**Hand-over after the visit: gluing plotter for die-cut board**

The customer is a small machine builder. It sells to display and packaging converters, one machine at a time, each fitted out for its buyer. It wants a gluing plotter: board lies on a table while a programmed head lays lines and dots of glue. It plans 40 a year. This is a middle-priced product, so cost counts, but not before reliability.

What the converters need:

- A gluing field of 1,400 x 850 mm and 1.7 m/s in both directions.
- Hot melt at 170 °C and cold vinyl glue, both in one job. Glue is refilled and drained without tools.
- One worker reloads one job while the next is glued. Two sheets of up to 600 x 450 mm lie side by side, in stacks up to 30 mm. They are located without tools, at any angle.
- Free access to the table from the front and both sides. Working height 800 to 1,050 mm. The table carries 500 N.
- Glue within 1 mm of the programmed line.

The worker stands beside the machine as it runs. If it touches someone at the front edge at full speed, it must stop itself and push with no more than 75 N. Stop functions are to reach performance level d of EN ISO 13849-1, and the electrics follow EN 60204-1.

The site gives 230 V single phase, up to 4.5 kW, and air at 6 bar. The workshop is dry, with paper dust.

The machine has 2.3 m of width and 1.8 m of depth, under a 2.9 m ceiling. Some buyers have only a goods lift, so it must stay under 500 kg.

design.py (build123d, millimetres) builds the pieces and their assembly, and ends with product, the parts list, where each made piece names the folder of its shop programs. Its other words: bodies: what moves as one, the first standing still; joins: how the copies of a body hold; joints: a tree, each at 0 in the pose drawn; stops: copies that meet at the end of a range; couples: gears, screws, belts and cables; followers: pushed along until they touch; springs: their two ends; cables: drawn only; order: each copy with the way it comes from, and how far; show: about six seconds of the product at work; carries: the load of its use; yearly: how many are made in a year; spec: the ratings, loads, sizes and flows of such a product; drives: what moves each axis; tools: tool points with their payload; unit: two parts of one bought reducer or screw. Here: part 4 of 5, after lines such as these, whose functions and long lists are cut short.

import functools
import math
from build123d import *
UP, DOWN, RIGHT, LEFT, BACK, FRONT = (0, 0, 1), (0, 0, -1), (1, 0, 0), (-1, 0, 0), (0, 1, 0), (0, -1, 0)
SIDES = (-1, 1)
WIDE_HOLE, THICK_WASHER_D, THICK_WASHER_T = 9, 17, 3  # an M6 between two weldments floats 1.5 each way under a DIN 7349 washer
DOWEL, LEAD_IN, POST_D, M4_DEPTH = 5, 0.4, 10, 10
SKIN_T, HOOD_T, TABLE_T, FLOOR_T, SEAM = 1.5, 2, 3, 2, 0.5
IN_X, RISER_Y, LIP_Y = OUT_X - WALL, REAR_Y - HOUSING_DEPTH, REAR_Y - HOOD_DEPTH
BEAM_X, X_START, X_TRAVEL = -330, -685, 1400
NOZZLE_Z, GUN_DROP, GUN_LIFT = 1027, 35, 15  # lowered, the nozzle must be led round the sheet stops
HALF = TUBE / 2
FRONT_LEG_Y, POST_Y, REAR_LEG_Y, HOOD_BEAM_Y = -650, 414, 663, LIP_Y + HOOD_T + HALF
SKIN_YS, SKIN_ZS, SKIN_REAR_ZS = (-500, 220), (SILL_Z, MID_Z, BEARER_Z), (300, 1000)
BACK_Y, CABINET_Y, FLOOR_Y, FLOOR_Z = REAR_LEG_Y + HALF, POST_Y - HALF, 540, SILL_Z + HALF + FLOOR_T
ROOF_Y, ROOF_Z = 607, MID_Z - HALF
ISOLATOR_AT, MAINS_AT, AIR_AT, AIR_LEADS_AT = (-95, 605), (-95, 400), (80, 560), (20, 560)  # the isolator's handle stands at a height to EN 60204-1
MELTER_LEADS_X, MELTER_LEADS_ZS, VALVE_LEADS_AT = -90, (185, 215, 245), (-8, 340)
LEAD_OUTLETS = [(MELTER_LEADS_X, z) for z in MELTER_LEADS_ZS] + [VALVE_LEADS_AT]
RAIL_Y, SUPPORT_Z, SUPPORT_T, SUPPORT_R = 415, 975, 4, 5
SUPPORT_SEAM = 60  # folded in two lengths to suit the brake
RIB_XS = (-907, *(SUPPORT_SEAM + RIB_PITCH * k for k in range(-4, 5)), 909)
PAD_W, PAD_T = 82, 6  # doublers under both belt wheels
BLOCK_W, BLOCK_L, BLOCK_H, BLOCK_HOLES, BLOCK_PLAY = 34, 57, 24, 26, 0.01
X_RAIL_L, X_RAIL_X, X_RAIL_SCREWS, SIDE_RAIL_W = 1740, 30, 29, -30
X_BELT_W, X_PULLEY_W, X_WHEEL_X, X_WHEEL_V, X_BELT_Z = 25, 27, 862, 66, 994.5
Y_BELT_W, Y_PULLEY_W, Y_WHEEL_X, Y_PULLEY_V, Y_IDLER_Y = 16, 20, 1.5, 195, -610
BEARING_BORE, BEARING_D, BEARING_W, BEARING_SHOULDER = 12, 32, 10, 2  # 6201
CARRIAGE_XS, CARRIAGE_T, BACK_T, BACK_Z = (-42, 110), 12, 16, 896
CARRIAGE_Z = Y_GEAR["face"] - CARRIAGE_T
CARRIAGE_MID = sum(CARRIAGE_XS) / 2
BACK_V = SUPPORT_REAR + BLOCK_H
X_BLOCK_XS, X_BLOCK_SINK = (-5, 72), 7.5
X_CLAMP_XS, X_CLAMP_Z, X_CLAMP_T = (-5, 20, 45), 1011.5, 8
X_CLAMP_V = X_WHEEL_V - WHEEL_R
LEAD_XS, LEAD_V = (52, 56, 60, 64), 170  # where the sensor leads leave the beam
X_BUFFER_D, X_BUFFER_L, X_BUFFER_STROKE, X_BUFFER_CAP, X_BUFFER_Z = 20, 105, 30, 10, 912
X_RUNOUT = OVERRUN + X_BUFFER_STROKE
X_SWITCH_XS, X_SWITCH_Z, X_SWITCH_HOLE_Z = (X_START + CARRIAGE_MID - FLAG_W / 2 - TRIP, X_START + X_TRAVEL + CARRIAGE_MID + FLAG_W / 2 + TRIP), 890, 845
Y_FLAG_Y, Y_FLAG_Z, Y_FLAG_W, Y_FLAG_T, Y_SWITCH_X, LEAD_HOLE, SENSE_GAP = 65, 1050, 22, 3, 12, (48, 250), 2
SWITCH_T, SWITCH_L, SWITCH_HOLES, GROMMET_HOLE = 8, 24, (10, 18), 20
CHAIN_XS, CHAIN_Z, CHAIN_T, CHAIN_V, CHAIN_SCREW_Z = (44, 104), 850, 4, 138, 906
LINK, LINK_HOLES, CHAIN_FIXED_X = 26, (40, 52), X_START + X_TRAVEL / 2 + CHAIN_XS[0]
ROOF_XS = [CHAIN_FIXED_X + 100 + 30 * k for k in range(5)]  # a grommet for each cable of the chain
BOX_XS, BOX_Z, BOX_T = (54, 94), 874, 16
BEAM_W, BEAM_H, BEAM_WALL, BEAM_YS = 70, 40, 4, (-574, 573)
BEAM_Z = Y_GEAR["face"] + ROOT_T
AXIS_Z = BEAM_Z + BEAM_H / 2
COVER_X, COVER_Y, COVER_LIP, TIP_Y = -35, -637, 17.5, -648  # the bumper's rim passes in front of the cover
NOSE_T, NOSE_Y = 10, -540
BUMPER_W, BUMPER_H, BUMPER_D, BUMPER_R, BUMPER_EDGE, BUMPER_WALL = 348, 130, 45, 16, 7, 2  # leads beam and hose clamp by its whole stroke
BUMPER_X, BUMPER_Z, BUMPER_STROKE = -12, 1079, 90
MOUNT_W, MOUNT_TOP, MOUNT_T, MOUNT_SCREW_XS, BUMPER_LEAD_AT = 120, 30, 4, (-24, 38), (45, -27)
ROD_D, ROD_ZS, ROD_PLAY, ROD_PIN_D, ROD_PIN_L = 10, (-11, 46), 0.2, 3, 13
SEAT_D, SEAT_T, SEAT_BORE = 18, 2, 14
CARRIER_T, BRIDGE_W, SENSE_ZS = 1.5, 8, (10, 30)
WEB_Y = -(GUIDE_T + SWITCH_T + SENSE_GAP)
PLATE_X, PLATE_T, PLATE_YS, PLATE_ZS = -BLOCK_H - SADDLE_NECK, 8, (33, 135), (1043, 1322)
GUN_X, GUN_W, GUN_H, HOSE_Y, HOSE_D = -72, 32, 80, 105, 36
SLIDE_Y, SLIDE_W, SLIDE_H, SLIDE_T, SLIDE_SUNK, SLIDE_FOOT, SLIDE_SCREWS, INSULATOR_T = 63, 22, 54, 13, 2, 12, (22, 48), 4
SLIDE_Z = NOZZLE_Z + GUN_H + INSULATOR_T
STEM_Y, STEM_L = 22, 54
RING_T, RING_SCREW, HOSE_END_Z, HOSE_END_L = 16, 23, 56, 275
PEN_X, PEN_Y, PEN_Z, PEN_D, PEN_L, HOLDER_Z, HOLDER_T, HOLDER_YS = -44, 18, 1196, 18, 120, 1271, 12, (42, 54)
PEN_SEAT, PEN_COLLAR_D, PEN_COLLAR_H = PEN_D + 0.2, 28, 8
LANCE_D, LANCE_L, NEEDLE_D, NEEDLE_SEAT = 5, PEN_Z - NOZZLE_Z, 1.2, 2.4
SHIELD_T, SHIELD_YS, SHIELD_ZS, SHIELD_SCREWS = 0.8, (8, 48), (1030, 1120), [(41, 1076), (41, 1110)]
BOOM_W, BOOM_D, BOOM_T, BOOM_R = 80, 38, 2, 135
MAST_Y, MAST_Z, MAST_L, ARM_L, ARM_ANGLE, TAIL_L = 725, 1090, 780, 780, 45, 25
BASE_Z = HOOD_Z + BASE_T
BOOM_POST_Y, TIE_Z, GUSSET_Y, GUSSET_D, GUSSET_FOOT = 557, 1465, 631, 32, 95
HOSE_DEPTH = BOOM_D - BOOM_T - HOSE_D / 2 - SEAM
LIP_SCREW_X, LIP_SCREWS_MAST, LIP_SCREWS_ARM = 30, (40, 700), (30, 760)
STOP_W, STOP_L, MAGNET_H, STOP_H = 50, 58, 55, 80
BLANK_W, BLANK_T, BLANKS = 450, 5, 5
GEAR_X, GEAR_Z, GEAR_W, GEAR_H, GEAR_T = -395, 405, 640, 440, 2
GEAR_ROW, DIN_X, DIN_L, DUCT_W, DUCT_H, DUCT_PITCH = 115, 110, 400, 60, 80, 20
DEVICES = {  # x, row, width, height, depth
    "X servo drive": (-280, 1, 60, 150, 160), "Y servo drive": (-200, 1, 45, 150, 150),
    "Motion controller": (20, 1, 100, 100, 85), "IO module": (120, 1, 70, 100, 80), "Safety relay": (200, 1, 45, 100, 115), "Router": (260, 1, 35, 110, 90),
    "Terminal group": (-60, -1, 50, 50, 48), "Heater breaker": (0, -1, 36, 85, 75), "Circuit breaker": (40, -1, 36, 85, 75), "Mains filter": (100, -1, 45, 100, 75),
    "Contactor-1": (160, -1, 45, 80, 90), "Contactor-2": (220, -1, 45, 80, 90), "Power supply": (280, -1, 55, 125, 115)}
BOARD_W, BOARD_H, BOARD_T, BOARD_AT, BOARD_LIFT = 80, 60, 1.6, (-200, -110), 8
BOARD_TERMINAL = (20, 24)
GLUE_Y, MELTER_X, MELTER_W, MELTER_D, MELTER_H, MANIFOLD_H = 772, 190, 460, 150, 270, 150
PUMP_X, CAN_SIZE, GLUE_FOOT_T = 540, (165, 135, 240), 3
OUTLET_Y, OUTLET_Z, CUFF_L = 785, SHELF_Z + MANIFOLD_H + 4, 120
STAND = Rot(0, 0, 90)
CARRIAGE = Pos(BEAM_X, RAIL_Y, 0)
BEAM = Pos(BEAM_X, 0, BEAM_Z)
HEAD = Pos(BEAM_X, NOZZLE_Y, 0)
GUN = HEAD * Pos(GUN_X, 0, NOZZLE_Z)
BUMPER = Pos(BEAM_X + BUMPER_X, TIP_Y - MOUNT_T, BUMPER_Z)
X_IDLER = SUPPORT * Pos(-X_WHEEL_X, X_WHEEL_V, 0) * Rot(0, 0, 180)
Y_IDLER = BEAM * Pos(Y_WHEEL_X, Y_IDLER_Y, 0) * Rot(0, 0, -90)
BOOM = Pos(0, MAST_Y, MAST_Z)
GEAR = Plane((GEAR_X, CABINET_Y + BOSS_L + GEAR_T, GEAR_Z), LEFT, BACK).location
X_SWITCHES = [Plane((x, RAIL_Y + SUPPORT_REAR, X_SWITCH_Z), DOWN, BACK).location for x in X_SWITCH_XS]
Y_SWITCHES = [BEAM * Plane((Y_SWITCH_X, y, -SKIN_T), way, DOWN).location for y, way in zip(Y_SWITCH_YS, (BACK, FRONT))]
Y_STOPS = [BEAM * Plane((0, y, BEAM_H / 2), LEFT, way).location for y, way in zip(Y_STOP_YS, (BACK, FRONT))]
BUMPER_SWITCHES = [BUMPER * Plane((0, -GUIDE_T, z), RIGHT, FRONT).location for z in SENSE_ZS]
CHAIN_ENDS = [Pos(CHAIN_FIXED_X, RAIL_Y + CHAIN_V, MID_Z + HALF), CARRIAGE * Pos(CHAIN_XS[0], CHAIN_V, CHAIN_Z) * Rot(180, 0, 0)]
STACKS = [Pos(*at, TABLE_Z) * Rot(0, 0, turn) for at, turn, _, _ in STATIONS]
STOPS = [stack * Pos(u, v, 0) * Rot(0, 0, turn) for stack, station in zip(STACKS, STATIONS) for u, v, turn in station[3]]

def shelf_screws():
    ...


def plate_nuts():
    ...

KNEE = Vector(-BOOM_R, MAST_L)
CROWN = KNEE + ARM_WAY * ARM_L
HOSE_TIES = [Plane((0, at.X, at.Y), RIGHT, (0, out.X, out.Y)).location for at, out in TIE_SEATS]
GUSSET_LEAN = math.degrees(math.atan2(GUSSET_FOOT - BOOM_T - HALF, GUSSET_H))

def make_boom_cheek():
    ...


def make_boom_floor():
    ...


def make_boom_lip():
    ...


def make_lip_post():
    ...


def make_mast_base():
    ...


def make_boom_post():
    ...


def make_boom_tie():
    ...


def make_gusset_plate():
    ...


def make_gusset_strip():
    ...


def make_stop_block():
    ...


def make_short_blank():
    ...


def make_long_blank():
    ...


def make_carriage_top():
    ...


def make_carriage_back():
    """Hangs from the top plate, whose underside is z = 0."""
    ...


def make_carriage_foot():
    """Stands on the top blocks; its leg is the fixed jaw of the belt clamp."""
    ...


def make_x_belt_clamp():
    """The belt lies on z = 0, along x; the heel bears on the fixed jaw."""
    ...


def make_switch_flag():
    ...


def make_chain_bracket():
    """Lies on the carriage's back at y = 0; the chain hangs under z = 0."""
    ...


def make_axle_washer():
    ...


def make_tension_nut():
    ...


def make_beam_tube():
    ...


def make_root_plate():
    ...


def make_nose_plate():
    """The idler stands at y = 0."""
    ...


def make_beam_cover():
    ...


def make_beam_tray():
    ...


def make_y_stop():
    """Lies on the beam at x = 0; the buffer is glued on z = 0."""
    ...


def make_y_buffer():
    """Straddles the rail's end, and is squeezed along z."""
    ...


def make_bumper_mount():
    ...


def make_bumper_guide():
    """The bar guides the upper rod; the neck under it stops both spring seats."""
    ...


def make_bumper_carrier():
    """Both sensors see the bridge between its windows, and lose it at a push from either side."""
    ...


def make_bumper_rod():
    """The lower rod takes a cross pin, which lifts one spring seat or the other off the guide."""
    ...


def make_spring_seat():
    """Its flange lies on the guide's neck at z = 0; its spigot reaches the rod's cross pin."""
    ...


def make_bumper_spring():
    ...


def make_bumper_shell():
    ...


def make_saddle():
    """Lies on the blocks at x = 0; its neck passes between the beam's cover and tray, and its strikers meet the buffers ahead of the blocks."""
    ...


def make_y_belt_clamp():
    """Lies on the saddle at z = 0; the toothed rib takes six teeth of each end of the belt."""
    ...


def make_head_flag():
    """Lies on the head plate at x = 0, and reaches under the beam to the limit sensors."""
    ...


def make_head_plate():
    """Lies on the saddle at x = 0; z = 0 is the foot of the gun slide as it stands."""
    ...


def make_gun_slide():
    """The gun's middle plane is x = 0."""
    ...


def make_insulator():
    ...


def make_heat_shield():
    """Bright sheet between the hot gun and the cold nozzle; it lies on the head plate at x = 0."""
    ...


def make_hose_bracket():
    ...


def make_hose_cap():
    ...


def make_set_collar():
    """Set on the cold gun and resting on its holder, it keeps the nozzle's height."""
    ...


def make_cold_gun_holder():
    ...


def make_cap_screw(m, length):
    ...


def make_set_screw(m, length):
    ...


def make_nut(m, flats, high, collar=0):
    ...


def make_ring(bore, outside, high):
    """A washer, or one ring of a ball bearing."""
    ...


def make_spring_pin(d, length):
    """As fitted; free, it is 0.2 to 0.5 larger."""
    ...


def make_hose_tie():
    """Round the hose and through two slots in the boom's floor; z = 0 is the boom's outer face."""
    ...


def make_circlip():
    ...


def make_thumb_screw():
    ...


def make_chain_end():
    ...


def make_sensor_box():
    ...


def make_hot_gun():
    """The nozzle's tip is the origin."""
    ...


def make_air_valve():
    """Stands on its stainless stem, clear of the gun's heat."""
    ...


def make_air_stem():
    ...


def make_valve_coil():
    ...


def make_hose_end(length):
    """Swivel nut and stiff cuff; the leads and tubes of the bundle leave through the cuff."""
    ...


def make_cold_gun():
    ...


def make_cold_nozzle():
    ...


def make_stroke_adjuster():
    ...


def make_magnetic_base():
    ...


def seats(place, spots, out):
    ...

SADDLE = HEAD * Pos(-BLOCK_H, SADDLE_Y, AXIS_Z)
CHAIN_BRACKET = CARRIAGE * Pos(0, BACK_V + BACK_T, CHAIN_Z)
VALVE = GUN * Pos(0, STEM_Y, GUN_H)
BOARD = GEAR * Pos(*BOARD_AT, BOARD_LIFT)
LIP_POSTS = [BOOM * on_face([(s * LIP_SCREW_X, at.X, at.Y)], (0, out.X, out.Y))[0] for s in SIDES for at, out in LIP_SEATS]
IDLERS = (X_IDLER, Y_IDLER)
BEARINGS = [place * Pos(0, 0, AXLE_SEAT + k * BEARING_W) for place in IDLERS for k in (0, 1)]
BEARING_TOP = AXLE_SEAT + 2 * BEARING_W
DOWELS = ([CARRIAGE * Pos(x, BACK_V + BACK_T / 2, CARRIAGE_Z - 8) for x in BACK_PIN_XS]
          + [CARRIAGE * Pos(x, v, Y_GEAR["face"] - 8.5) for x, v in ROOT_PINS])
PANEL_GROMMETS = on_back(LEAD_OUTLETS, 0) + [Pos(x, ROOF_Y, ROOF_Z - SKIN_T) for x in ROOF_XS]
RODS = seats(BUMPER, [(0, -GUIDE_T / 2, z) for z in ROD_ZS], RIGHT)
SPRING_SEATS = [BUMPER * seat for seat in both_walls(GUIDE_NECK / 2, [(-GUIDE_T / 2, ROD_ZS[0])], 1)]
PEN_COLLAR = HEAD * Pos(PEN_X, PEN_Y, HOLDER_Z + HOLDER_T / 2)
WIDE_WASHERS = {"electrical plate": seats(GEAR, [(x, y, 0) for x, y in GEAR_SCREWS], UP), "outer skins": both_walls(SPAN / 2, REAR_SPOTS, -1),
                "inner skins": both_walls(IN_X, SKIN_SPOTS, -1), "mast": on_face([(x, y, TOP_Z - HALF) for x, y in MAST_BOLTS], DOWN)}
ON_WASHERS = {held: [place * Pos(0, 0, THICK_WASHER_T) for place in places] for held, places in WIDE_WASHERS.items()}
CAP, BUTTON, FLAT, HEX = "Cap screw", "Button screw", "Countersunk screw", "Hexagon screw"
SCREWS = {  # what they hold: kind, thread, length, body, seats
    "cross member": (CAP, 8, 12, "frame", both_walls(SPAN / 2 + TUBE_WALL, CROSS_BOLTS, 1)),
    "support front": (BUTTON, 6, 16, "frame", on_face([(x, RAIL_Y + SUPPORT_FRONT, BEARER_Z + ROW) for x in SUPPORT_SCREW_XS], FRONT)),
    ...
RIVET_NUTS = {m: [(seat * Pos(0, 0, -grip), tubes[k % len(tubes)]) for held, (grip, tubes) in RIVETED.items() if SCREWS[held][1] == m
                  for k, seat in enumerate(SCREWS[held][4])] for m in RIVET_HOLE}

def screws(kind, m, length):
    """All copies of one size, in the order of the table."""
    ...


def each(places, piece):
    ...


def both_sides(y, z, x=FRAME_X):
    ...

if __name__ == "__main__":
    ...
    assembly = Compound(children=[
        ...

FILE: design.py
        *each(BEARINGS, make_ring(18.5, BEARING_D, BEARING_W)),  # Bearing outer ring
        *each([place * Pos(0, 0, BEARING_TOP) for place in IDLERS], make_circlip()),  # Circlip
        *each([place * Pos(0, 0, BEARING_TOP) for place in IDLERS], make_axle_washer()),  # Axle washer
        *each([X_IDLER * Pos(0, 0, -SUPPORT_T - PAD_T), Y_IDLER * Pos(0, 0, -NOSE_T)], make_tension_nut()),  # Tension nut
        STAND * CARRIAGE * Pos(0, 0, CARRIAGE_Z) * make_carriage_top(),  # Carriage top-1
        STAND * CARRIAGE * Pos(0, BACK_V, CARRIAGE_Z) * make_carriage_back(),  # Carriage back-1
        STAND * CARRIAGE * Pos(0, 0, CARRIAGE_Z) * make_carriage_foot(),  # Carriage foot-1
        STAND * CARRIAGE * Pos(X_CLAMP_XS[1], X_CLAMP_V, X_BELT_Z) * Rot(90, 0, 0) * make_x_belt_clamp(),  # X belt clamp-1
        STAND * CARRIAGE * Pos(CARRIAGE_MID, BACK_V, BACK_Z) * make_switch_flag(),  # Switch flag-1
        STAND * CHAIN_BRACKET * make_chain_bracket(),  # Chain bracket-1
        *each(CHAIN_ENDS, make_chain_end()),  # Chain end
        STAND * CHAIN_BRACKET * Pos(0, CHAIN_T, BOX_Z - CHAIN_Z) * make_sensor_box(),  # Sensor box-1
        STAND * BEAM * make_beam_tube(),  # Beam tube-1
        STAND * CARRIAGE * Pos(0, 0, BEAM_Z) * make_root_plate(),  # Root plate-1
        STAND * BEAM * Pos(0, Y_IDLER_Y, 0) * make_nose_plate(),  # Nose plate-1
        STAND * BEAM * Pos(0, 0, BEAM_H) * make_beam_cover(),  # Beam cover-1
        STAND * BEAM * make_beam_tray(),  # Beam tray-1
        *each(Y_STOPS, make_y_stop()),  # Y stop
        *each(Y_STOPS, make_y_buffer()),  # Y buffer
        STAND * BUMPER * make_bumper_mount(),  # Bumper mount-1
        STAND * BUMPER * make_bumper_guide(),  # Bumper guide-1
        STAND * BUMPER * make_bumper_carrier(),  # Bumper carrier-1
        *each(RODS, make_bumper_rod()),  # Bumper rod
        STAND * RODS[0] * Rot(90, 0, 0) * Pos(0, 0, -ROD_PIN_L / 2) * make_spring_pin(ROD_PIN_D, ROD_PIN_L),  # Rod pin-1
        *each(SPRING_SEATS, make_spring_seat()),  # Spring seat
        *each([seat * Pos(0, 0, SEAT_T) for seat in SPRING_SEATS], make_bumper_spring()),  # Bumper spring
        STAND * BUMPER * Pos(0, WEB_Y - CARRIER_T - BUMPER_WALL + BUMPER_D - 0.1, 0) * Rot(90, 0, 0) * make_bumper_shell(),  # Bumper shell-1
        STAND * SADDLE * make_saddle(),  # Saddle-1
        STAND * SADDLE * Plane((0, 0, 0), BACK, LEFT).location * make_y_belt_clamp(),  # Y belt clamp-1
        STAND * HEAD * Pos(PLATE_X, 0, SLIDE_Z) * make_head_plate(),  # Head plate-1
        STAND * HEAD * Pos(PLATE_X - PLATE_T, Y_FLAG_Y, Y_FLAG_Z) * make_head_flag(),  # Head flag-1
        STAND * HEAD * Pos(PLATE_X - PLATE_T, 0, SHIELD_ZS[0]) * make_heat_shield(),  # Heat shield-1
        *each(seats(HEAD, [(PLATE_X, SLIDE_Y, SLIDE_Z + z) for z in SLIDE_SCREWS], RIGHT), make_ring(6.4, THICK_WASHER_D, THICK_WASHER_T)),  # Slide washer
        STAND * HEAD * Pos(GUN_X, SLIDE_Y, SLIDE_Z) * make_gun_slide(),  # Gun slide-1
        STAND * GUN * Pos(0, SLIDE_Y, GUN_H) * make_insulator(),  # Insulator-1
        STAND * GUN * make_hot_gun(),  # Hot gun-1
        STAND * VALVE * make_air_stem(),  # Air stem-1
        STAND * VALVE * make_air_valve(),  # Air valve-1
        STAND * VALVE * Pos(0, 18, STEM_L + 40) * make_valve_coil(),  # Valve coil-1
        STAND * GUN * Pos(0, HOSE_Y, HOSE_END_Z) * make_hose_end(HOSE_END_L),  # Gun hose end-1
        STAND * HEAD * Pos(GUN_X, HOSE_Y, PLATE_ZS[1]) * make_hose_bracket(),  # Hose bracket-1
        STAND * HEAD * Pos(GUN_X, HOSE_Y, PLATE_ZS[1]) * make_hose_cap(),  # Hose cap-1
        STAND * HEAD * Pos(PEN_X, PEN_Y, HOLDER_Z) * make_cold_gun_holder(),  # Cold gun holder-1
        STAND * HEAD * Pos(PEN_X, PEN_Y, PEN_Z) * make_cold_gun(),  # Cold gun-1
        STAND * HEAD * Pos(PEN_X, PEN_Y, NOZZLE_Z) * make_cold_nozzle(),  # Cold nozzle-1
        STAND * PEN_COLLAR * make_set_collar(),  # Set collar-1
        STAND * PEN_COLLAR * Pos(0, -PEN_D / 2 - 5, PEN_COLLAR_H / 2) * Rot(90, 0, 0) * make_set_screw(4, 5),  # Set screw-1
        STAND * HEAD * Pos(PEN_X, PEN_Y, PEN_Z + PEN_L) * make_stroke_adjuster(),  # Stroke adjuster-1
        STAND * HEAD * Pos(PEN_X, PEN_Y - PEN_D / 2 - 10, HOLDER_Z) * Rot(90, 0, 0) * make_thumb_screw(),  # Thumb screw-1
        STAND * Pos(0, MAST_Y, BASE_Z) * make_mast_base(),  # Mast base-1
        STAND * BOOM * make_boom_floor(),  # Boom floor-1
        *each(both_sides(MAST_Y, MAST_Z, (BOOM_W - BOOM_T) / 2), make_boom_cheek()),  # Boom cheek
        *each(both_sides(MAST_Y, MAST_Z, LIP_SCREW_X), make_boom_lip()),  # Boom lip
        *each([post * Pos(0, 0, -BOOM_T) for post in LIP_POSTS], make_lip_post()),  # Lip post
        *each([BOOM * tie for tie in HOSE_TIES], make_hose_tie()),  # Hose tie
        *each(ON_WASHERS["mast"], make_nut(6, 10, 5.2, 1.8)),  # Lock nut
        STAND * Pos(0, BOOM_POST_Y, BASE_Z) * make_boom_post(),  # Boom post-1
        STAND * Pos(0, BOOM_POST_Y + HALF, TIE_Z) * make_boom_tie(),  # Boom tie-1
        *each([Pos(0, GUSSET_Y + s * (GUSSET_D - BOOM_T) / 2, BASE_Z) for s in SIDES], make_gusset_plate()),  # Gusset plate
        *each([Pos(0, GUSSET_Y, BASE_Z + SEAM) * Rot(0, 0, turn) * Pos(-GUSSET_FOOT, 0, 0) * Rot(0, GUSSET_LEAN, 0) for turn in (0, 180)], make_gusset_strip()),  # Gusset strip
        *each(STOPS, make_magnetic_base()),  # Magnetic base
        *each([stop * Pos(0, 0, MAGNET_H) for stop in STOPS], make_stop_block()),  # Stop block
        *each([stop * Pos(0, 0, STOP_H - 8.5) for stop in STOPS], make_cap_screw(8, 25)),  # Stop screw
        *each([STACKS[0] * Pos(0, 0, k * BLANK_T) for k in range(BLANKS)], make_short_blank()),  # Short blank
        *each([STACKS[1] * Pos(0, 0, k * BLANK_T) for k in range(BLANKS)], make_long_blank()),  # Long blank
        *each(DOWELS, make_spring_pin(DOWEL, 16)),  # Dowel
        *screws(BUTTON, 4, 6),  # Button screw M4x6
        *screws(BUTTON, 4, 8),  # Button screw M4x8
        *screws(BUTTON, 4, 10),  # Button screw M4x10
        *screws(BUTTON, 4, 12),  # Button screw M4x12
        *screws(BUTTON, 5, 12),  # Button screw M5x12
        *screws(BUTTON, 5, 16),  # Button screw M5x16
        *screws(BUTTON, 6, 8),  # Button screw M6x8
        *screws(BUTTON, 6, 16),  # Button screw M6x16
        *screws(BUTTON, 6, 50),  # Button screw M6x50
        *screws(BUTTON, 6, 60),  # Button screw M6x60
        *screws(BUTTON, 6, 70),  # Button screw M6x70
        *screws(BUTTON, 8, 55),  # Button screw M8x55
        *screws(CAP, 3, 6),  # Cap screw M3x6
        *screws(CAP, 3, 8),  # Cap screw M3x8
        *screws(CAP, 3, 10),  # Cap screw M3x10
        *screws(CAP, 4, 8),  # Cap screw M4x8
        *screws(CAP, 4, 10),  # Cap screw M4x10
        *screws(CAP, 4, 12),  # Cap screw M4x12
        *screws(CAP, 4, 16),  # Cap screw M4x16
        *screws(CAP, 4, 20),  # Cap screw M4x20
        *screws(CAP, 4, 30),  # Cap screw M4x30
        *screws(CAP, 4, 40),  # Cap screw M4x40
        *screws(CAP, 5, 16),  # Cap screw M5x16
        *screws(CAP, 5, 20),  # Cap screw M5x20
        *screws(CAP, 5, 25),  # Cap screw M5x25
        *screws(CAP, 5, 60),  # Cap screw M5x60
        *screws(CAP, 6, 20),  # Cap screw M6x20
        *screws(CAP, 8, 12),  # Cap screw M8x12
        *screws(CAP, 8, 20),  # Cap screw M8x20
        *screws(FLAT, 4, 10),  # Countersunk screw M4x10
        *screws(FLAT, 4, 12),  # Countersunk screw M4x12
        *screws(FLAT, 5, 16),  # Countersunk screw M5x16
        *screws(FLAT, 6, 16),  # Countersunk screw M6x16
        *screws(FLAT, 6, 20),  # Countersunk screw M6x20
        *screws(HEX, 5, 25),  # Hexagon screw M5x25
        *screws(HEX, 5, 30),  # Hexagon screw M5x30
        *screws(HEX, 8, 55),  # Hexagon screw M8x55
    ])


# Names of copies, and the steps of assembly

def copies(name, *numbers):
    return [f"{name}-{k}" for k in numbers]


def first(*names):
    return [f"{name}-1" for name in names]


def upto(name, last, start=1):
    return copies(name, *range(start, last + 1))


def screw_name(row):
    return f"{row[0]} M{row[1]}x{row[2]}"


def screws_of(held):
    before = list(SCREWS)[:list(SCREWS).index(held)]
    start = sum(len(SCREWS[other][4]) for other in before if SCREWS[other][:3] == SCREWS[held][:3])
    return upto(screw_name(SCREWS[held]), start + len(SCREWS[held][4]), start + 1)


def screws_on(body):
    return [name for held, row in SCREWS.items() if row[3] == body for name in screws_of(held)]


def stood(vector):
    """A point or direction of the machine, as it stands in the room."""
    return [round(c, 6) + 0.0 for c in (STAND * Pos(Vector(vector))).position]


def put(names, way=None, travel=0, path=(), **more):
    moves = {"path": [stood(move) for move in path]} if path else {"from": stood(way), "travel": travel} if way else {}
    return {"put": [names] if isinstance(names, str) else names, **moves, **more}


def put_along(names, places, travel, path=()):
    """One step for each direction from which these go in."""
    ways = {}
    for name, place in zip(names, places):
        ways.setdefault(tuple(round(c, 6) + 0.0 for c in place.z_axis.direction), []).append(name)
    return [put(alike, way, travel, path) for way, alike in ways.items()]


def fasten(held, travel=None, path=()):
    return put_along(screws_of(held), SCREWS[held][4], travel or SCREWS[held][2] + 8, path)


def washers(held):
    start = sum(len(WIDE_WASHERS[other]) for other in list(WIDE_WASHERS)[:list(WIDE_WASHERS).index(held)])
    return put_along(upto("Wide washer", start + len(WIDE_WASHERS[held]), start + 1), WIDE_WASHERS[held], 20)


def group(name, *steps):
    return {"group": name, "steps": list(steps)}


def side_frame(k):
    out = (SIDES[k - 1], 0, 0)
    return group(f"side frame {k}", put(f"Side sill-{k}"), put(f"Housing post-{k}", UP, 50), put(copies("Side rail", k, k + 2), FRONT, 50),
                 put(copies("Short rail", k, k + 2), BACK, 50), put([f"Front leg-{k}", f"Rear leg-{k}"], out, 50), put(copies("Foot plate", 2 * k - 1, 2 * k), DOWN, 30),
                 put(upto("Crush sleeve", 8 * k, 8 * k - 7), out, 50))


def gearmotor(axis):
    return group(f"{axis} gearmotor", put(first(f"{axis} reducer", f"{axis} reducer input", f"{axis} reducer output")),
                 put(first(f"{axis} motor", f"{axis} rotor"), DOWN, 50), *fasten(f"{axis.lower()} motor"), *fasten(f"{axis.lower()} hub", 60))


def drive_pulley(axis, k, key_way):
    return [put(f"{axis} key-1", key_way, 10), put(f"{axis} pulley-1", UP, 45), put(f"Pulley cap-{k}", UP, 15), *fasten(f"{axis.lower()} pulley")]


def idler_wheel(axis, k):
    return [group(f"{axis} idler wheel", put(f"{axis} idler-1"), *(put([f"Bearing inner ring-{n}", f"Bearing outer ring-{n}"], UP, 40) for n in (2 * k - 1, 2 * k)),
                  put(f"Circlip-{k}", UP, 20), put(f"Idler axle-{k}", DOWN, 40)),
            put(f"@{axis} idler wheel", UP, 60), put(f"Tension nut-{k}", DOWN, 60), put(f"Axle washer-{k}", UP, 20), *fasten(f"{axis.lower()} idler")]


def earth_point(k):
    return [put(f"Earth stud-{k}", BACK, 25), put(f"Toothed washer-{k}", FRONT, 25), put(f"Nut M6-{k}", FRONT, 25)]


def joined(how, host, names):
    return [[name, host, how] for name in names]


LONG_RAILS = first("Front sill", "Front rail", "Rear sill", "Rear rail", "Top rail", "Front support rail", "Rear support rail")
SLEEVED = [host for k in (1, 2) for host in (f"Side sill-{k}", f"Side rail-{k}", f"Side rail-{k + 2}", f"Rear leg-{k}") for _ in SKIN_YS] + 2 * first("Hood beam", "Top rail")
LEFT_RIBS = RIB_XS.index(SUPPORT_SEAM) + 1
NUT_NAMES, NUT_PLACES, NUT_TUBES = zip(*((f"Rivet nut M{m}-{k}", *nut) for m, nuts in RIVET_NUTS.items() for k, nut in enumerate(nuts, 1)))
PLATE_INSERTS = upto("Standoff", 4) + upto("Clinch nut M4", 4 + len(plate_nuts()), 5) + ["Earth stud-1"]
FLOOR_STUDS, SHELF_NUTS = copies("Earth stud", 2, 3), upto("Clinch nut M5", len(shelf_screws()))
PLATE_GROMMETS, ROOF_GROMMETS = upto("Panel grommet", len(LEAD_OUTLETS)), upto("Panel grommet", len(PANEL_GROMMETS), len(LEAD_OUTLETS) + 1)
PANEL_BUTTONS = first("Heat lamp", "Fault lamp", "Power button", "Reset button", "Start button")
POWER_ROW = first("Terminal group", "Heater breaker", "Circuit breaker", "Mains filter", "Power supply") + upto("Contactor", 2)
CONTROL_ROW = first("Motion controller", "IO module", "Safety relay", "Router")

# Frame, support, beam and boom are MIG welded; sheet, bosses and the table's apron are TIG welded. Rivet nuts are set after coating.
JOINS = [
    *(join for k in (1, 2) for join in (
        joined("weld", f"Front leg-{k}", [f"Side sill-{k}", f"Foot plate-{2 * k - 1}"] + copies("Side rail", k, k + 2))
        + joined("weld", f"Rear leg-{k}", [f"Side sill-{k}", f"Foot plate-{2 * k}"] + copies("Short rail", k, k + 2) + first("Rear sill", "Rear rail", "Top rail"))
        + joined("weld", f"Housing post-{k}", [f"Side sill-{k}"] + copies("Side rail", k, k + 2) + copies("Short rail", k, k + 2) + first("Front rail", "Front support rail"))
        + joined("weld", f"Side sill-{k}", ["Front sill-1"]) + joined("weld", f"Short rail-{k}", ["Rear support rail-1"])
        + joined("weld", f"Side rail-{k + 2}", upto("Table bearer", 3)) + joined("weld", f"Inner skin-{k}", upto("Skin spacer", 6 * k, 6 * k - 5))
        + joined("weld", f"Gusset plate-{k}", first("Mast base", "Boom tie") + upto("Gusset strip", 2)))),
    *([f"Crush sleeve-{k}", host, "weld"] for k, host in enumerate(SLEEVED, 1)),
    *joined("weld", "Cabinet floor-1", first("Front sill", "Rear sill")),
    *joined("weld", "Cabinet roof-1", first("Rear support rail", "Rear rail")),
    ["Glue shelf-1", "Rear sill-1", "weld"],
    *joined("weld", "Cross member-1", upto("Cross plate", 2)),
    *joined("weld", "Left skin-1", upto("Tapped boss", 8)),
    *joined("weld", "Right skin-1", upto("Tapped boss", 16, 9)),
    *joined("weld", "Front panel-1", upto("Tapped boss", 22, 17)),
    *joined("weld", "Table top-1", ["Table apron-1"]),
    *joined("weld", "Hood top-1", first("Hood front lip", "Hood rear lip", "Left cheek", "Right cheek")),
    *joined("weld", "Left support-1", upto("Support rib", LEFT_RIBS) + upto("Table lug", 2) + first("Right support", "Idler pad", "Stop lug")),
    *joined("weld", "Right support-1", upto("Support rib", len(RIB_XS), LEFT_RIBS + 1) + ["Table lug-3", "Drive pad-1", "Stop lug-2"]),
    *joined("weld", "Beam tube-1", first("Root plate", "Nose plate")),
    *joined("weld", "Boom floor-1", upto("Lip post", 8) + upto("Boom cheek", 2) + first("Mast base", "Boom post", "Boom tie")),
    *joined("weld", "Boom post-1", first("Mast base", "Boom tie")),
    *([name, host, "stake"] for name, host in zip(NUT_NAMES, NUT_TUBES)),  # rivet nuts are drawn up by a mandrel
    *joined("tie", "Boom floor-1", upto("Hose tie", len(HOSE_TIES))),
    *joined("press", "Left skin-1", upto("Clinch nut M4", 4)),  # nuts, studs and standoffs clinch: the sheet flows into their grooves
    *joined("press", "Cabinet floor-1", FLOOR_STUDS),
    *joined("press", "Glue shelf-1", SHELF_NUTS),
    *joined("press", "Electrical plate-1", PLATE_INSERTS),
    *joined("press", "Front support rail-1", upto("Support pin", 2)),
    *joined("press", "Carriage top-1", upto("Dowel", 4)),
    *joined("press", "X idler-1", copies("Bearing outer ring", 1, 2)),
    *joined("press", "Y idler-1", copies("Bearing outer ring", 3, 4)),
    ["Circlip-1", "X idler-1", "snap"], ["Circlip-2", "Y idler-1", "snap"],  # closed with pliers and let go in the groove
    ["X rotor-1", "X reducer input-1", "clamp"], ["Y rotor-1", "Y reducer input-1", "clamp"],
    ["Dial knob-1", "Potentiometer-1", "press"], ["Rod pin-1", "Bumper rod-1", "press"],
    ["Earth stud-4", "Connector plate-1", "press"], ["Earth stud-5", "Service panel-1", "press"], ["Earth stud-6", "Service panel-2", "press"],
    ["Bumper shell-1", "Bumper carrier-1", "glue"],  # two-part methacrylate
    ["Y buffer-1", "Y stop-1", "glue"], ["Y buffer-2", "Y stop-2", "glue"],  # polyurethane adhesive
    *joined("snap", "Connector plate-1", PLATE_GROMMETS),
    *joined("snap", "Cabinet roof-1", ROOF_GROMMETS),
    ["Lead grommet-1", "Left support-1", "snap"], ["Lead grommet-2", "Right support-1", "snap"],
    ["Lead grommet-3", "Bumper mount-1", "snap"], ["Lead grommet-4", "Beam tube-1", "snap"],
    *joined("snap", "Mounting rail-1", POWER_ROW),
    *joined("snap", "Mounting rail-2", CONTROL_ROW),
    *joined("magnet", "Table top-1", upto("Magnetic base", len(STOPS))),
    *([f"{name}-{k + 1}", f"{name}-{k}" if k else "Table top-1", "rests"] for name in ("Short blank", "Long blank") for k in range(BLANKS)),
]

OFF_X_RAIL = X_RAIL_X - X_RAIL_L / 2 - BLOCK_L / 2 - 2 - BEAM_X
ORDER = [
    side_frame(1), put("@side frame 1"), put(LONG_RAILS + upto("Table bearer", 3), RIGHT, 50), side_frame(2), put("@side frame 2", RIGHT, 80),
    put(copies("Crush sleeve", 18, 20), UP, 50),
    group("floor", put("Cabinet floor-1"), put(FLOOR_STUDS, DOWN, 25)), put("@floor", path=[[0, 0, 20], [0, 320, 0]]),
    put("Cabinet roof-1", path=[[0, 0, -20], [0, 160, 0]]), put(ROOF_GROMMETS, UP, 50),
    group("shelf", put("Glue shelf-1"), put(SHELF_NUTS, DOWN, 45)), put("@shelf", BACK, 60),
    put(copies("Toothed washer", 2, 3), UP, 25), put(copies("Nut M6", 2, 3), UP, 25),
    *put_along(NUT_NAMES, NUT_PLACES, 20), put(upto("Foot nut", 4), DOWN, 20), put(upto("Levelling foot", 4), DOWN, 70),

    group("support", put("Left support-1"), put("Right support-1", RIGHT, 30), put(upto("Support rib", len(RIB_XS)) + first("Drive pad", "Idler pad"), DOWN, 340),
          put(upto("Stop lug", 2), BACK, 30), put(upto("Table lug", 3), FRONT, 30)), put("@support", UP, 520),
    *fasten("support front"), *fasten("support rear", 160), put(upto("Support pin", 2), FRONT, 15), put("X rail-1", UP, 30), put("X rail-2", BACK, 30), *fasten("x rails"),
    *(put(f"Guide block-{k + 1}", path=[[OFF_X_RAIL - X_BLOCK_XS[k % 2], 0, 0], [0, 40 * (k > 1), 40 * (k < 2)]]) for k in (1, 0, 3, 2)),
    *(step for k, (inward, outward) in enumerate(((RIGHT, LEFT), (LEFT, RIGHT)), 1)
      for step in (put([f"X buffer-{k}", f"X buffer rod-{k}"], inward, X_BUFFER_L), put(f"Buffer nut-{k}", outward, 85))),
    put(upto("Inductive sensor", 2) + upto("Lead grommet", 2), BACK, 30), *fasten("x switches"),
    gearmotor("X"), put("@X gearmotor", path=[[0, 0, -400], [0, 280, 0]]), *fasten("x reducer"), *drive_pulley("X", 1, LEFT), *idler_wheel("X", 1),
    put("X belt-1", in_place="threaded"), *fasten("x tension"),
    put(upto("Guard post", 5), UP, 20), put("Belt guard-1", UP, 60), *fasten("guard"),

    put("Carriage foot-1", UP, 60), put("X belt clamp-1", UP, 60), *fasten("x clamp"),
    group("carriage back", put("Carriage back-1"), put("Switch flag-1", DOWN, 20), *fasten("flag")), put("@carriage back", BACK, 150), *fasten("side blocks"),
    put("Carriage top-1", UP, 50), put(copies("Dowel", 1, 2), UP, 30), *fasten("carriage back"), *fasten("top blocks"),
    group("chain bracket", put("Chain bracket-1"), put("Chain end-2", DOWN, 20), *fasten("moving chain end"), put("Sensor box-1", BACK, 20), *fasten("sensor box")),
    put("@chain bracket", BACK, 160), *fasten("chain bracket"), put("Chain end-1", UP, 30), *fasten("fixed chain end"),

    group("beam", put("Beam tube-1"), put(first("Root plate", "Nose plate"), DOWN, 20), put("Y rail-1", LEFT, 60), *fasten("y rail"),
          put("Guide block-5", BACK, 480), put("Guide block-6", BACK, 380),
          *(step for k, way in enumerate((BACK, FRONT), 1) for step in (group(f"Y stop {k}", put(f"Y stop-{k}"), put(f"Y buffer-{k}", way, 10)), put(f"@Y stop {k}", LEFT, 50))),
          *fasten("y stops"), put("Toothed washer-7", DOWN, 10), *fasten("beam earth"),
          put("Lead grommet-4", DOWN, 20), put("Beam tray-1", DOWN, 30), *fasten("tray"), put(copies("Inductive sensor", 3, 4), DOWN, 20), *fasten("y switches"),
          *idler_wheel("Y", 2), put("Bumper mount-1", FRONT, 20), *fasten("bumper mount"), put("Lead grommet-3", FRONT, 20)),
    put("@beam", path=[[0, -30, 0], [0, 0, 150]]), put(copies("Dowel", 3, 4), UP, 30), *fasten("beam"),
    gearmotor("Y"), put("@Y gearmotor", path=[[0, 0, -45], [0, 130, 0]]), *fasten("y reducer"), *drive_pulley("Y", 2, RIGHT),
    put("Y belt clamp-1", UP, 60), put("Y belt-1", in_place="threaded"), put("Saddle-1", LEFT, 30), *fasten("saddle"), *fasten("y clamp"), *fasten("y tension"),
    put("Beam cover-1", UP, 40), *fasten("cover"),
    group("pinned rod", put("Bumper rod-1"), put_along(["Rod pin-1"], [RODS[0] * Rot(90, 0, 0)], 20)[0]),
    group("bumper", put("Bumper guide-1"), put(upto("Safety sensor", 2), FRONT, 20), *fasten("bumper switches"), put("@pinned rod", RIGHT, 210), put("Bumper rod-2", RIGHT, 210),
          put("Spring seat-1", LEFT, 150), put("Spring seat-2", RIGHT, 150), put("Bumper spring-1", LEFT, 140), put("Bumper spring-2", RIGHT, 140),
          put("Bumper carrier-1", FRONT, 50), *fasten("bumper rods"), put("Bumper shell-1", FRONT, 60)),
    put("@bumper", FRONT, 40), *fasten("bumper guide"),

    put("Head plate-1", LEFT, 30), *fasten("head plate"), put("Head flag-1", LEFT, 90), *fasten("head flag"), put("Heat shield-1", LEFT, 20), *fasten("heat shield"),
    group("hot gun", put("Hot gun-1"), put("Insulator-1", UP, 20), put("Gun slide-1", UP, 20), *fasten("gun"), put("Air stem-1", UP, 30), put("Air valve-1", UP, 30), put("Valve coil-1", UP, 20)),
    put("@hot gun", LEFT, 40), put(upto("Slide washer", 2), RIGHT, 20), *fasten("gun slide"),
    put("Hose bracket-1", LEFT, 30), put("Gun hose end-1", path=[[0, 0, 15], [-60, 0, 0]]), put("Hose cap-1", LEFT, 30), *fasten("hose bracket"),
    put("Cold gun holder-1", RIGHT, 40), *fasten("cold gun holder"),
    group("cold gun", put("Cold gun-1"), put("Cold nozzle-1", DOWN, LANCE_L + 10), put("Set collar-1", UP, 50), put("Set screw-1", FRONT, 10), put("Stroke adjuster-1", UP, 20)),
    put("@cold gun", UP, 310), put("Thumb screw-1", FRONT, 20),

    group("front panel", put("Front panel-1"), put(upto("Tapped boss", 22, 17), BACK, 20), put(first("Filter fan", "Outlet filter"), FRONT, 70), *fasten("grilles")),
    put("@front panel", FRONT, 60), *fasten("front panel"),
    group("electrical plate", put("Electrical plate-1"), put(PLATE_INSERTS, FRONT, 25), put("Toothed washer-1", BACK, 25), put("Nut M6-1", BACK, 25),
          put(upto("Mounting rail", 2) + ["Wiring duct-1"], BACK, 30), *fasten("mounting rails"),
          put(first("X servo drive", "Y servo drive", "Gun board") + upto("Braking resistor", 2), BACK, 90), *fasten("drives"), *fasten("board"), put(POWER_ROW + CONTROL_ROW, BACK, 90)),
    put("@electrical plate", BACK, 300), *washers("electrical plate"), *fasten("electrical plate"),

    group("hood beam", put("Hood beam-1"), put(copies("Crush sleeve", 17, 19), UP, 50)), put("@hood beam", UP, 60), *fasten("hood beam", 60),
    group("left inner skin", put("Inner skin-1"), put(upto("Skin spacer", 6), LEFT, 20)), put("@left inner skin", path=[[50, 0, 0], [0, 0, -50], [0, -1100, 0]]),
    group("right inner skin", put("Inner skin-2"), put(upto("Skin spacer", 12, 7), RIGHT, 20)), put("@right inner skin", path=[[-50, 0, 0], [0, 0, -50], [0, -1100, 0]]),
    group("cross member", put("Cross member-1"), put("Cross plate-1", LEFT, 20), put("Cross plate-2", RIGHT, 20)), put("@cross member", DOWN, 75), *fasten("cross member", 60),
    group("left skin", put("Left skin-1"), put(upto("Tapped boss", 8), RIGHT, 80), put(upto("Clinch nut M4", 4), RIGHT, 80)), put("@left skin", LEFT, 100),
    group("right skin", put("Right skin-1"), put(upto("Tapped boss", 16, 9), LEFT, 80)), put("@right skin", RIGHT, 100),
    *washers("outer skins"), *fasten("outer skins"), *washers("inner skins"), *fasten("inner skins"),
    group("table", put("Table top-1"), put("Table apron-1", DOWN, 20)), put("@table", FRONT, 1100), *fasten("table"), *fasten("table rear"),
    put("Blue strip-1", FRONT, 60), *fasten("blue strip"),
    group("hood", put("Hood top-1"), put(first("Hood front lip", "Hood rear lip"), DOWN, 20), put(first("Left cheek", "Right cheek"), DOWN, 60)), put("@hood", UP, 260), *fasten("hood"),
    group("controls", put("Control plate-1"), put("Stop collar-1", LEFT, 10), put(["Mushroom stop-1"] + PANEL_BUTTONS, LEFT, 50),
          put(first("Stop nut", "Potentiometer") + upto("Button nut", 5), RIGHT, 50), put("Potentiometer nut-1", LEFT, 25), put("Dial knob-1", LEFT, 25)),
    put("@controls", LEFT, 60), *fasten("control plate"),

    group("boom", put("Boom floor-1"), put(copies("Lip post", 1, 2, 5, 6), BACK, 20), put(copies("Lip post", 3, 4, 7, 8), UP, 20),
          put("Boom cheek-1", LEFT, 20), put("Boom cheek-2", RIGHT, 20), put(first("Mast base", "Boom tie"), FRONT, 20), put("Boom post-1", LEFT, 130),
          put(upto("Gusset plate", 2), LEFT, 220), put("Gusset strip-1", LEFT, 100), put("Gusset strip-2", RIGHT, 100),
          put("Boom lip-1", LEFT, 40), put("Boom lip-2", RIGHT, 40), *fasten("boom lips")),
    put("@boom", UP, 80), *fasten("mast"), *washers("mast"), put(upto("Lock nut", 4), DOWN, 16), put(upto("Hose tie", 4), in_place="tied"),
    group("connector plate", put("Connector plate-1"), *earth_point(4),
          put(first("Isolator", "Mains inlet", "Air regulator") + PLATE_GROMMETS, BACK, 70), *fasten("inlets")),
    put("@connector plate", BACK, 80), put("Rear panel-1", path=[[0, 2, 0], [0, 0, -32], [0, 80, 0]]),
    *(step for k in (1, 2) for step in (group(f"service panel {k}", put(f"Service panel-{k}"), *earth_point(k + 4)), put(f"@service panel {k}", BACK, 60))),
    *fasten("rear panel"), *fasten("service panels"),
    put(first("Melter", "Cold glue pump"), BACK, 220), *fasten("glue supply", 400), put("Melter hose end-1", UP, 30),

    put(upto("Magnetic base", len(STOPS)), UP, 30), put(upto("Stop block", len(STOPS)), UP, 15), put(upto("Stop screw", len(STOPS)), UP, 35),
    *(put([f"Short blank-{k + 1}", f"Long blank-{k + 1}"], UP, STOP_H + 2 - k * BLANK_T) for k in range(BLANKS)),
]


# Cables and hoses

def spot(place, x, y, z):
    return (place * Pos(x, y, z)).position


def way_point(body, at, way):
    return [body, [round(c, 2) for c in stood(at)], stood(Vector(way).normalized())]


def laid(body, d, *corners):
    """Points along a run of straights whose corners are rounded to a little over three diameters."""
    corners = [Vector(c) for c in corners]
    ways = [(b - a).normalized() for a, b in zip(corners, corners[1:])]
    points = [way_point(body, corners[0], ways[0])]
    for corner, a, b in zip(corners[1:], ways, ways[1:]):
        reach = 3.6 * d * math.tan(math.radians(a.get_angle(b)) / 2)
        points += [way_point(body, corner - a * reach, a), way_point(body, corner + b * reach, b)]
    return points + [way_point(body, corners[-1], ways[-1])]


def cable(d, colour, *runs):
    return {"d": d, "finish": f"{colour} plastic", "through": [point for run in runs for point in run]}


def lead(body, d, colour, *corners):
    return cable(d, colour, laid(body, d, *corners))


def terminal(name, end, depth, aside=0):
    """On a device's top (end 1) or bottom (end -1)."""
    x, row, _, h, _ = DEVICES[name]
    return spot(GEAR, x + aside, row * GEAR_ROW + end * h / 2 + 10 * name.endswith("drive"), depth)


def through_duct(colours, a, b):
    """Cores side by side, into the duct and out again."""
    slant = math.copysign(10, a.Z - b.Z) * (abs(a.X - b.X) < DUCT_PITCH + 1)
    corners = [a, b] if abs(a.X - b.X) < 1 else [a, Vector(a.X, a.Y, GEAR_Z + slant), Vector(b.X, b.Y, GEAR_Z - slant), b]
    sides = [(q - p).normalized().cross(Vector(BACK)) for p, q in zip(corners, corners[1:])]
    shifts = [sides[0], *((p + q) / (1 + p.dot(q)) for p, q in zip(sides, sides[1:])), sides[-1]]
    return [lead("frame", 3, colour, *(corner + shift * 3.2 * (n - (len(colours) - 1) / 2) for corner, shift in zip(corners, shifts))) for n, colour in enumerate(colours)]


def overhead(d, colour, start, z, *rest):
    """Rises from a device to the height z, and runs along the cabinet from there."""
    return lead("frame", d, colour, start, (start.X, start.Y, z), (Vector(rest[0]).X, start.Y, z), *rest)


def in_chain(v, w):
    """At both ends of the drag chain, v beside its middle and w toward the inside of its loop."""
    return [spot(end, 0, 0, LINK / 2 + w) + (0, v, 0) for end in CHAIN_ENDS]


def chain_loop(v, w):
    fixed, moving = in_chain(v, w)
    bend, r = X_START + CHAIN_XS[0] - X_RUNOUT, (moving.Z - fixed.Z) / 2
    arc = [way_point("frame", (bend - r * math.sin(a), fixed.Y, fixed.Z + r - r * math.cos(a)), (-math.cos(a), 0, math.sin(a))) for a in (k * math.pi / 4 for k in range(5))]
    return [way_point("frame", fixed, LEFT), *arc, way_point("carriage", moving, RIGHT)]


def under_roof(k, start, z):
    """From a device's top, along the cabinet at the height z, to a place under the roof's k-th grommet."""
    return [start, (start.X, start.Y, z), (ROOF_XS[k], start.Y, z), (ROOF_XS[k], ROOF_Y, ROOF_Z - 50)]


def through_chain(d, colour, corners, lane, turn_x, end):
    (low, high), x = in_chain(*lane), corners[-1][0]
    return cable(d, colour, laid("frame", d, *corners, (x, ROOF_Y, low.Z), (x, low.Y, low.Z), low)[:-1], chain_loop(*lane),
                 laid("carriage", d, high, (BEAM_X + turn_x, high.Y, high.Z), (BEAM_X + turn_x, end.Y, end.Z), end)[1:])


def in_beam(k):
    """The rear end of a sensor lead: out of the beam and down to the sensor box."""
    return spot(CARRIAGE, LEAD_XS[k], LEAD_V, AXIS_Z), spot(CARRIAGE, LEAD_XS[k], LEAD_V, BOX_Z + 11)

def y_limit_lead(k):
    start, x, y = spot(Y_SWITCHES[k], SWITCH_L, 0, SWITCH_T / 2), BEAM_X + LEAD_HOLE[0] + 1, LEAD_HOLE[1] + 2 * SIDES[k]
    return lead("carriage", 3, "black", start, (start.X, y, start.Z), (x, y, start.Z), (x, y, AXIS_Z - 2 * SIDES[k]), *in_beam(k))


def bumper_lead(k):
    """Down between guide and carrier, through the mount, and past the idler into the beam."""
    start, x, z = spot(BUMPER_SWITCHES[k], SWITCH_L, 0, SWITCH_T / 2), BEAM_X + BUMPER_X + BUMPER_LEAD_AT[0] + 2 * SIDES[k], BUMPER_Z + BUMPER_LEAD_AT[1]
    return lead("carriage", 3, "black", start, (x, start.Y, start.Z), (x, start.Y, z), (x, COVER_Y, z), (BEAM_X + LEAD_XS[2 + k], BEAM_YS[0] - 10, AXIS_Z), *in_beam(2 + k))


def x_limit_lead(k):
    start, end = terminal("IO module", 1, 56 + 8 * k, -20), spot(X_SWITCHES[k], SWITCH_L, 0, 6)
    return overhead(3, "black", start, X_SWITCH_HOLE_Z, (end.X, end.Y, X_SWITCH_HOLE_Z), end)


def panel_leads(k, start, device, cores=2):
    """Single cores side by side, from a terminal to the back of a device on the control plate."""
    end, x, z = spot(device, 0, 0, -38), -IN_X - 30 + 4 * k, 700 + 8 * k
    corners = [start, Vector(start.X, start.Y, z), Vector(x, start.Y, z), Vector(x, start.Y, z + 25), Vector(x, end.Y, end.Z - 22), Vector(x, end.Y, end.Z), end]
    shifts = [(1, 1, 0), *[(1, 1, 1)] * 5, (0, 1, 1)]
    return [lead("frame", 1.5, "grey", *(corner + Vector(shift) * 1.6 * (n - (cores - 1) / 2) for corner, shift in zip(corners, shifts))) for n in range(cores)]


def on_head(d, colour, *corners):
    return lead("gun", d, colour, *(spot(HEAD, *corner) for corner in corners))


def to_cold_gun(d, colour, aside, z):
    """Leaves the hose end so low that it stays under the bracket when the gun is raised, and sags enough to follow when it is lowered."""
    start = spot(HEAD, GUN_X + aside, HOSE_Y - math.sqrt(HOSE_D ** 2 / 4 - aside ** 2), PLATE_ZS[1] - RING_T - GUN_LIFT - 12)
    belly = start + (0, -32, -24)
    return cable(d, colour, [way_point("gun", start, (0, -1, -1)), way_point("gun", belly, FRONT), way_point("head", spot(HEAD, PEN_X - PEN_D / 2, PEN_Y, z), (1, -1, 1))])


MAINS, EARTH, LOW_VOLTS, SAFE_VOLTS, BUS, FEEDBACK = ("brown", "blue"), ("green",), ("red", "black"), ("orange", "black"), ("grey",), ("grey", "grey")
DUCT_LAYERS = [  # from the plate outward; each run's from, to and cores
    [("Terminal group", "Heater breaker", MAINS), ("Contactor-1", "Contactor-2", MAINS)],
    [("Terminal group", "Circuit breaker", MAINS), ("Mains filter", "Contactor-1", MAINS), ("Safety relay", "Contactor-2", FEEDBACK)],
    [("Terminal group", "Y servo drive", EARTH), ("Mains filter", "Power supply", MAINS)],
    [("Terminal group", "X servo drive", EARTH), ("Circuit breaker", "Mains filter", MAINS), ("Power supply", "Router", LOW_VOLTS), ("Safety relay", "Contactor-1", FEEDBACK)],
    [("Terminal group", "Mains filter", EARTH), ("Safety relay", "Contactor-1", SAFE_VOLTS)],
    [("Terminal group", "Power supply", EARTH)],
    [("Motion controller", "X servo drive", BUS), ("Power supply", "IO module", LOW_VOLTS)],
    [("Motion controller", "IO module", BUS), ("Safety relay", "Contactor-2", SAFE_VOLTS)],
    [("Motion controller", "Y servo drive", BUS), ("Power supply", "Safety relay", LOW_VOLTS)],
    [("Power supply", "Motion controller", LOW_VOLTS)], [("Motion controller", "Router", BUS)], [("Safety relay", "Motion controller", SAFE_VOLTS)],
    *([(source, f"{axis} servo drive", cores)] for source, cores in (("Contactor-2", MAINS), ("Power supply", LOW_VOLTS), ("Safety relay", SAFE_VOLTS)) for axis in "XY")]
BOARD_ENDS = {(a, b): spot(BOARD, a * BOARD_TERMINAL[0], b * BOARD_TERMINAL[1], BOARD_T + 1.5) for a in SIDES for b in SIDES}
HOSE_BELLY, HOSE_BELLY_WAY = (0, -230, 1765), (-2, 3, -14)


def hose_bundle():
    """From the melter up the boom, and in a free loop to the gun."""
    def in_boom(middle, angle):
        out = Vector(1, 0).rotate(Axis.Z, angle)
        at = middle + out * (BOOM_R - HOSE_DEPTH)
        return way_point("frame", spot(BOOM, 0, at.X, at.Y), (0, -out.Y, out.X))

    y, end = MAST_Y - HOSE_DEPTH, spot(GUN, 0, HOSE_Y, HOSE_END_Z + HOSE_END_L)
    rise = laid("frame", HOSE_D, (0, OUTLET_Y, OUTLET_Z + CUFF_L), (0, OUTLET_Y, 560), (0, y, 1000), (0, y, MAST_Z))
    boom = [in_boom(KNEE, 0), in_boom(KNEE, ARM_ANGLE), *(in_boom(CROWN, angle) for angle in (ARM_ANGLE, 100, 157))]
    hang = [way_point("frame", HOSE_BELLY, HOSE_BELLY_WAY), way_point("gun", end, DOWN)]
    return {"d": HOSE_D, "finish": "black rubber", "through": rise + boom + hang}


def to_melter(d, colour, z, *corners):
    """Out through a grommet of the connector plate, to the melter's sockets."""
    y = GLUE_Y - 40
    return lead("frame", d, colour, *corners, (MELTER_LEADS_X, Vector(corners[-1]).Y, z), (MELTER_LEADS_X, y, z), (MELTER_X - MELTER_W / 2 + 22, y, z))


def signal_to_melter(d, colour, z, start):
    return to_melter(d, colour, z, start, (start.X, start.Y, 600), (start.X, REAR_LEG_Y, 600), (start.X, REAR_LEG_Y, z))


def valve_lead(start, y, x):
    """From the gun board, through its grommet, into the side of the melter's hose end."""
    low, z = start.Z - 40, VALVE_LEADS_AT[1]
    return lead("frame", 4, "white", start, (start.X, start.Y, low), (start.X, y, low), (x, y, low), (x, y, z), (x, OUTLET_Y - math.sqrt(HOSE_D ** 2 / 4 - x ** 2), z))


def supply_cores():
    """Single cores of 6 mm2: live and neutral by the isolator to the terminals, and earth straight to its own."""
    y, behind, low = BACK_Y - 15, BACK_Y - 33, 220
    cores = []
    for s, colour in zip(SIDES, MAINS):
        x, z, end = MAINS_AT[0] + 3 * s, ISOLATOR_AT[1] - 3 * s, terminal("Terminal group", -1, 34, 14 - 3 * s)
        cores += [lead("frame", 5, colour, (x, y, MAINS_AT[1] + 22), (x, y, ISOLATOR_AT[1] - 22)),
                  lead("frame", 5, colour, (ISOLATOR_AT[0] - 22, behind, z), (end.X, behind, z), (end.X, behind, low), (end.X, end.Y, low), end)]
    end = terminal("Terminal group", -1, 34, -16)
    return cores + [lead("frame", 5, "green", (MAINS_AT[0] - 22, y, MAINS_AT[1]), (MAINS_AT[0] - 70, y, MAINS_AT[1]), (end.X, behind, MAINS_AT[1]), (end.X, behind, low), (end.X, end.Y, low), end)]


def glue_tubes():
    """Air from the dump valve to the bundle and to the pump, and cold glue from the pump to the bundle."""
    y, wall, cuff, top = BACK_Y + SKIN_T + 30, BACK_Y + 9, OUTLET_Z + CUFF_L - 24, AIR_AT[1] - 13
    return [lead("frame", 6, "blue", (22, y, top), (22, y, 480), (45, OUTLET_Y, 440), (45, OUTLET_Y, cuff), (HOSE_D / 2, OUTLET_Y, cuff)),
            lead("frame", 6, "blue", (45, y, top), (45, y, 510), (45, wall, 450), (PUMP_X, wall, 450), (PUMP_X, GLUE_Y - 36, 450)),
            lead("frame", 6, "white", (PUMP_X - 22, GLUE_Y, 380), (470, GLUE_Y, 380), (440, wall, 435), (-42, wall, 435), (-42, OUTLET_Y, cuff), (-HOSE_D / 2, OUTLET_Y, cuff))]
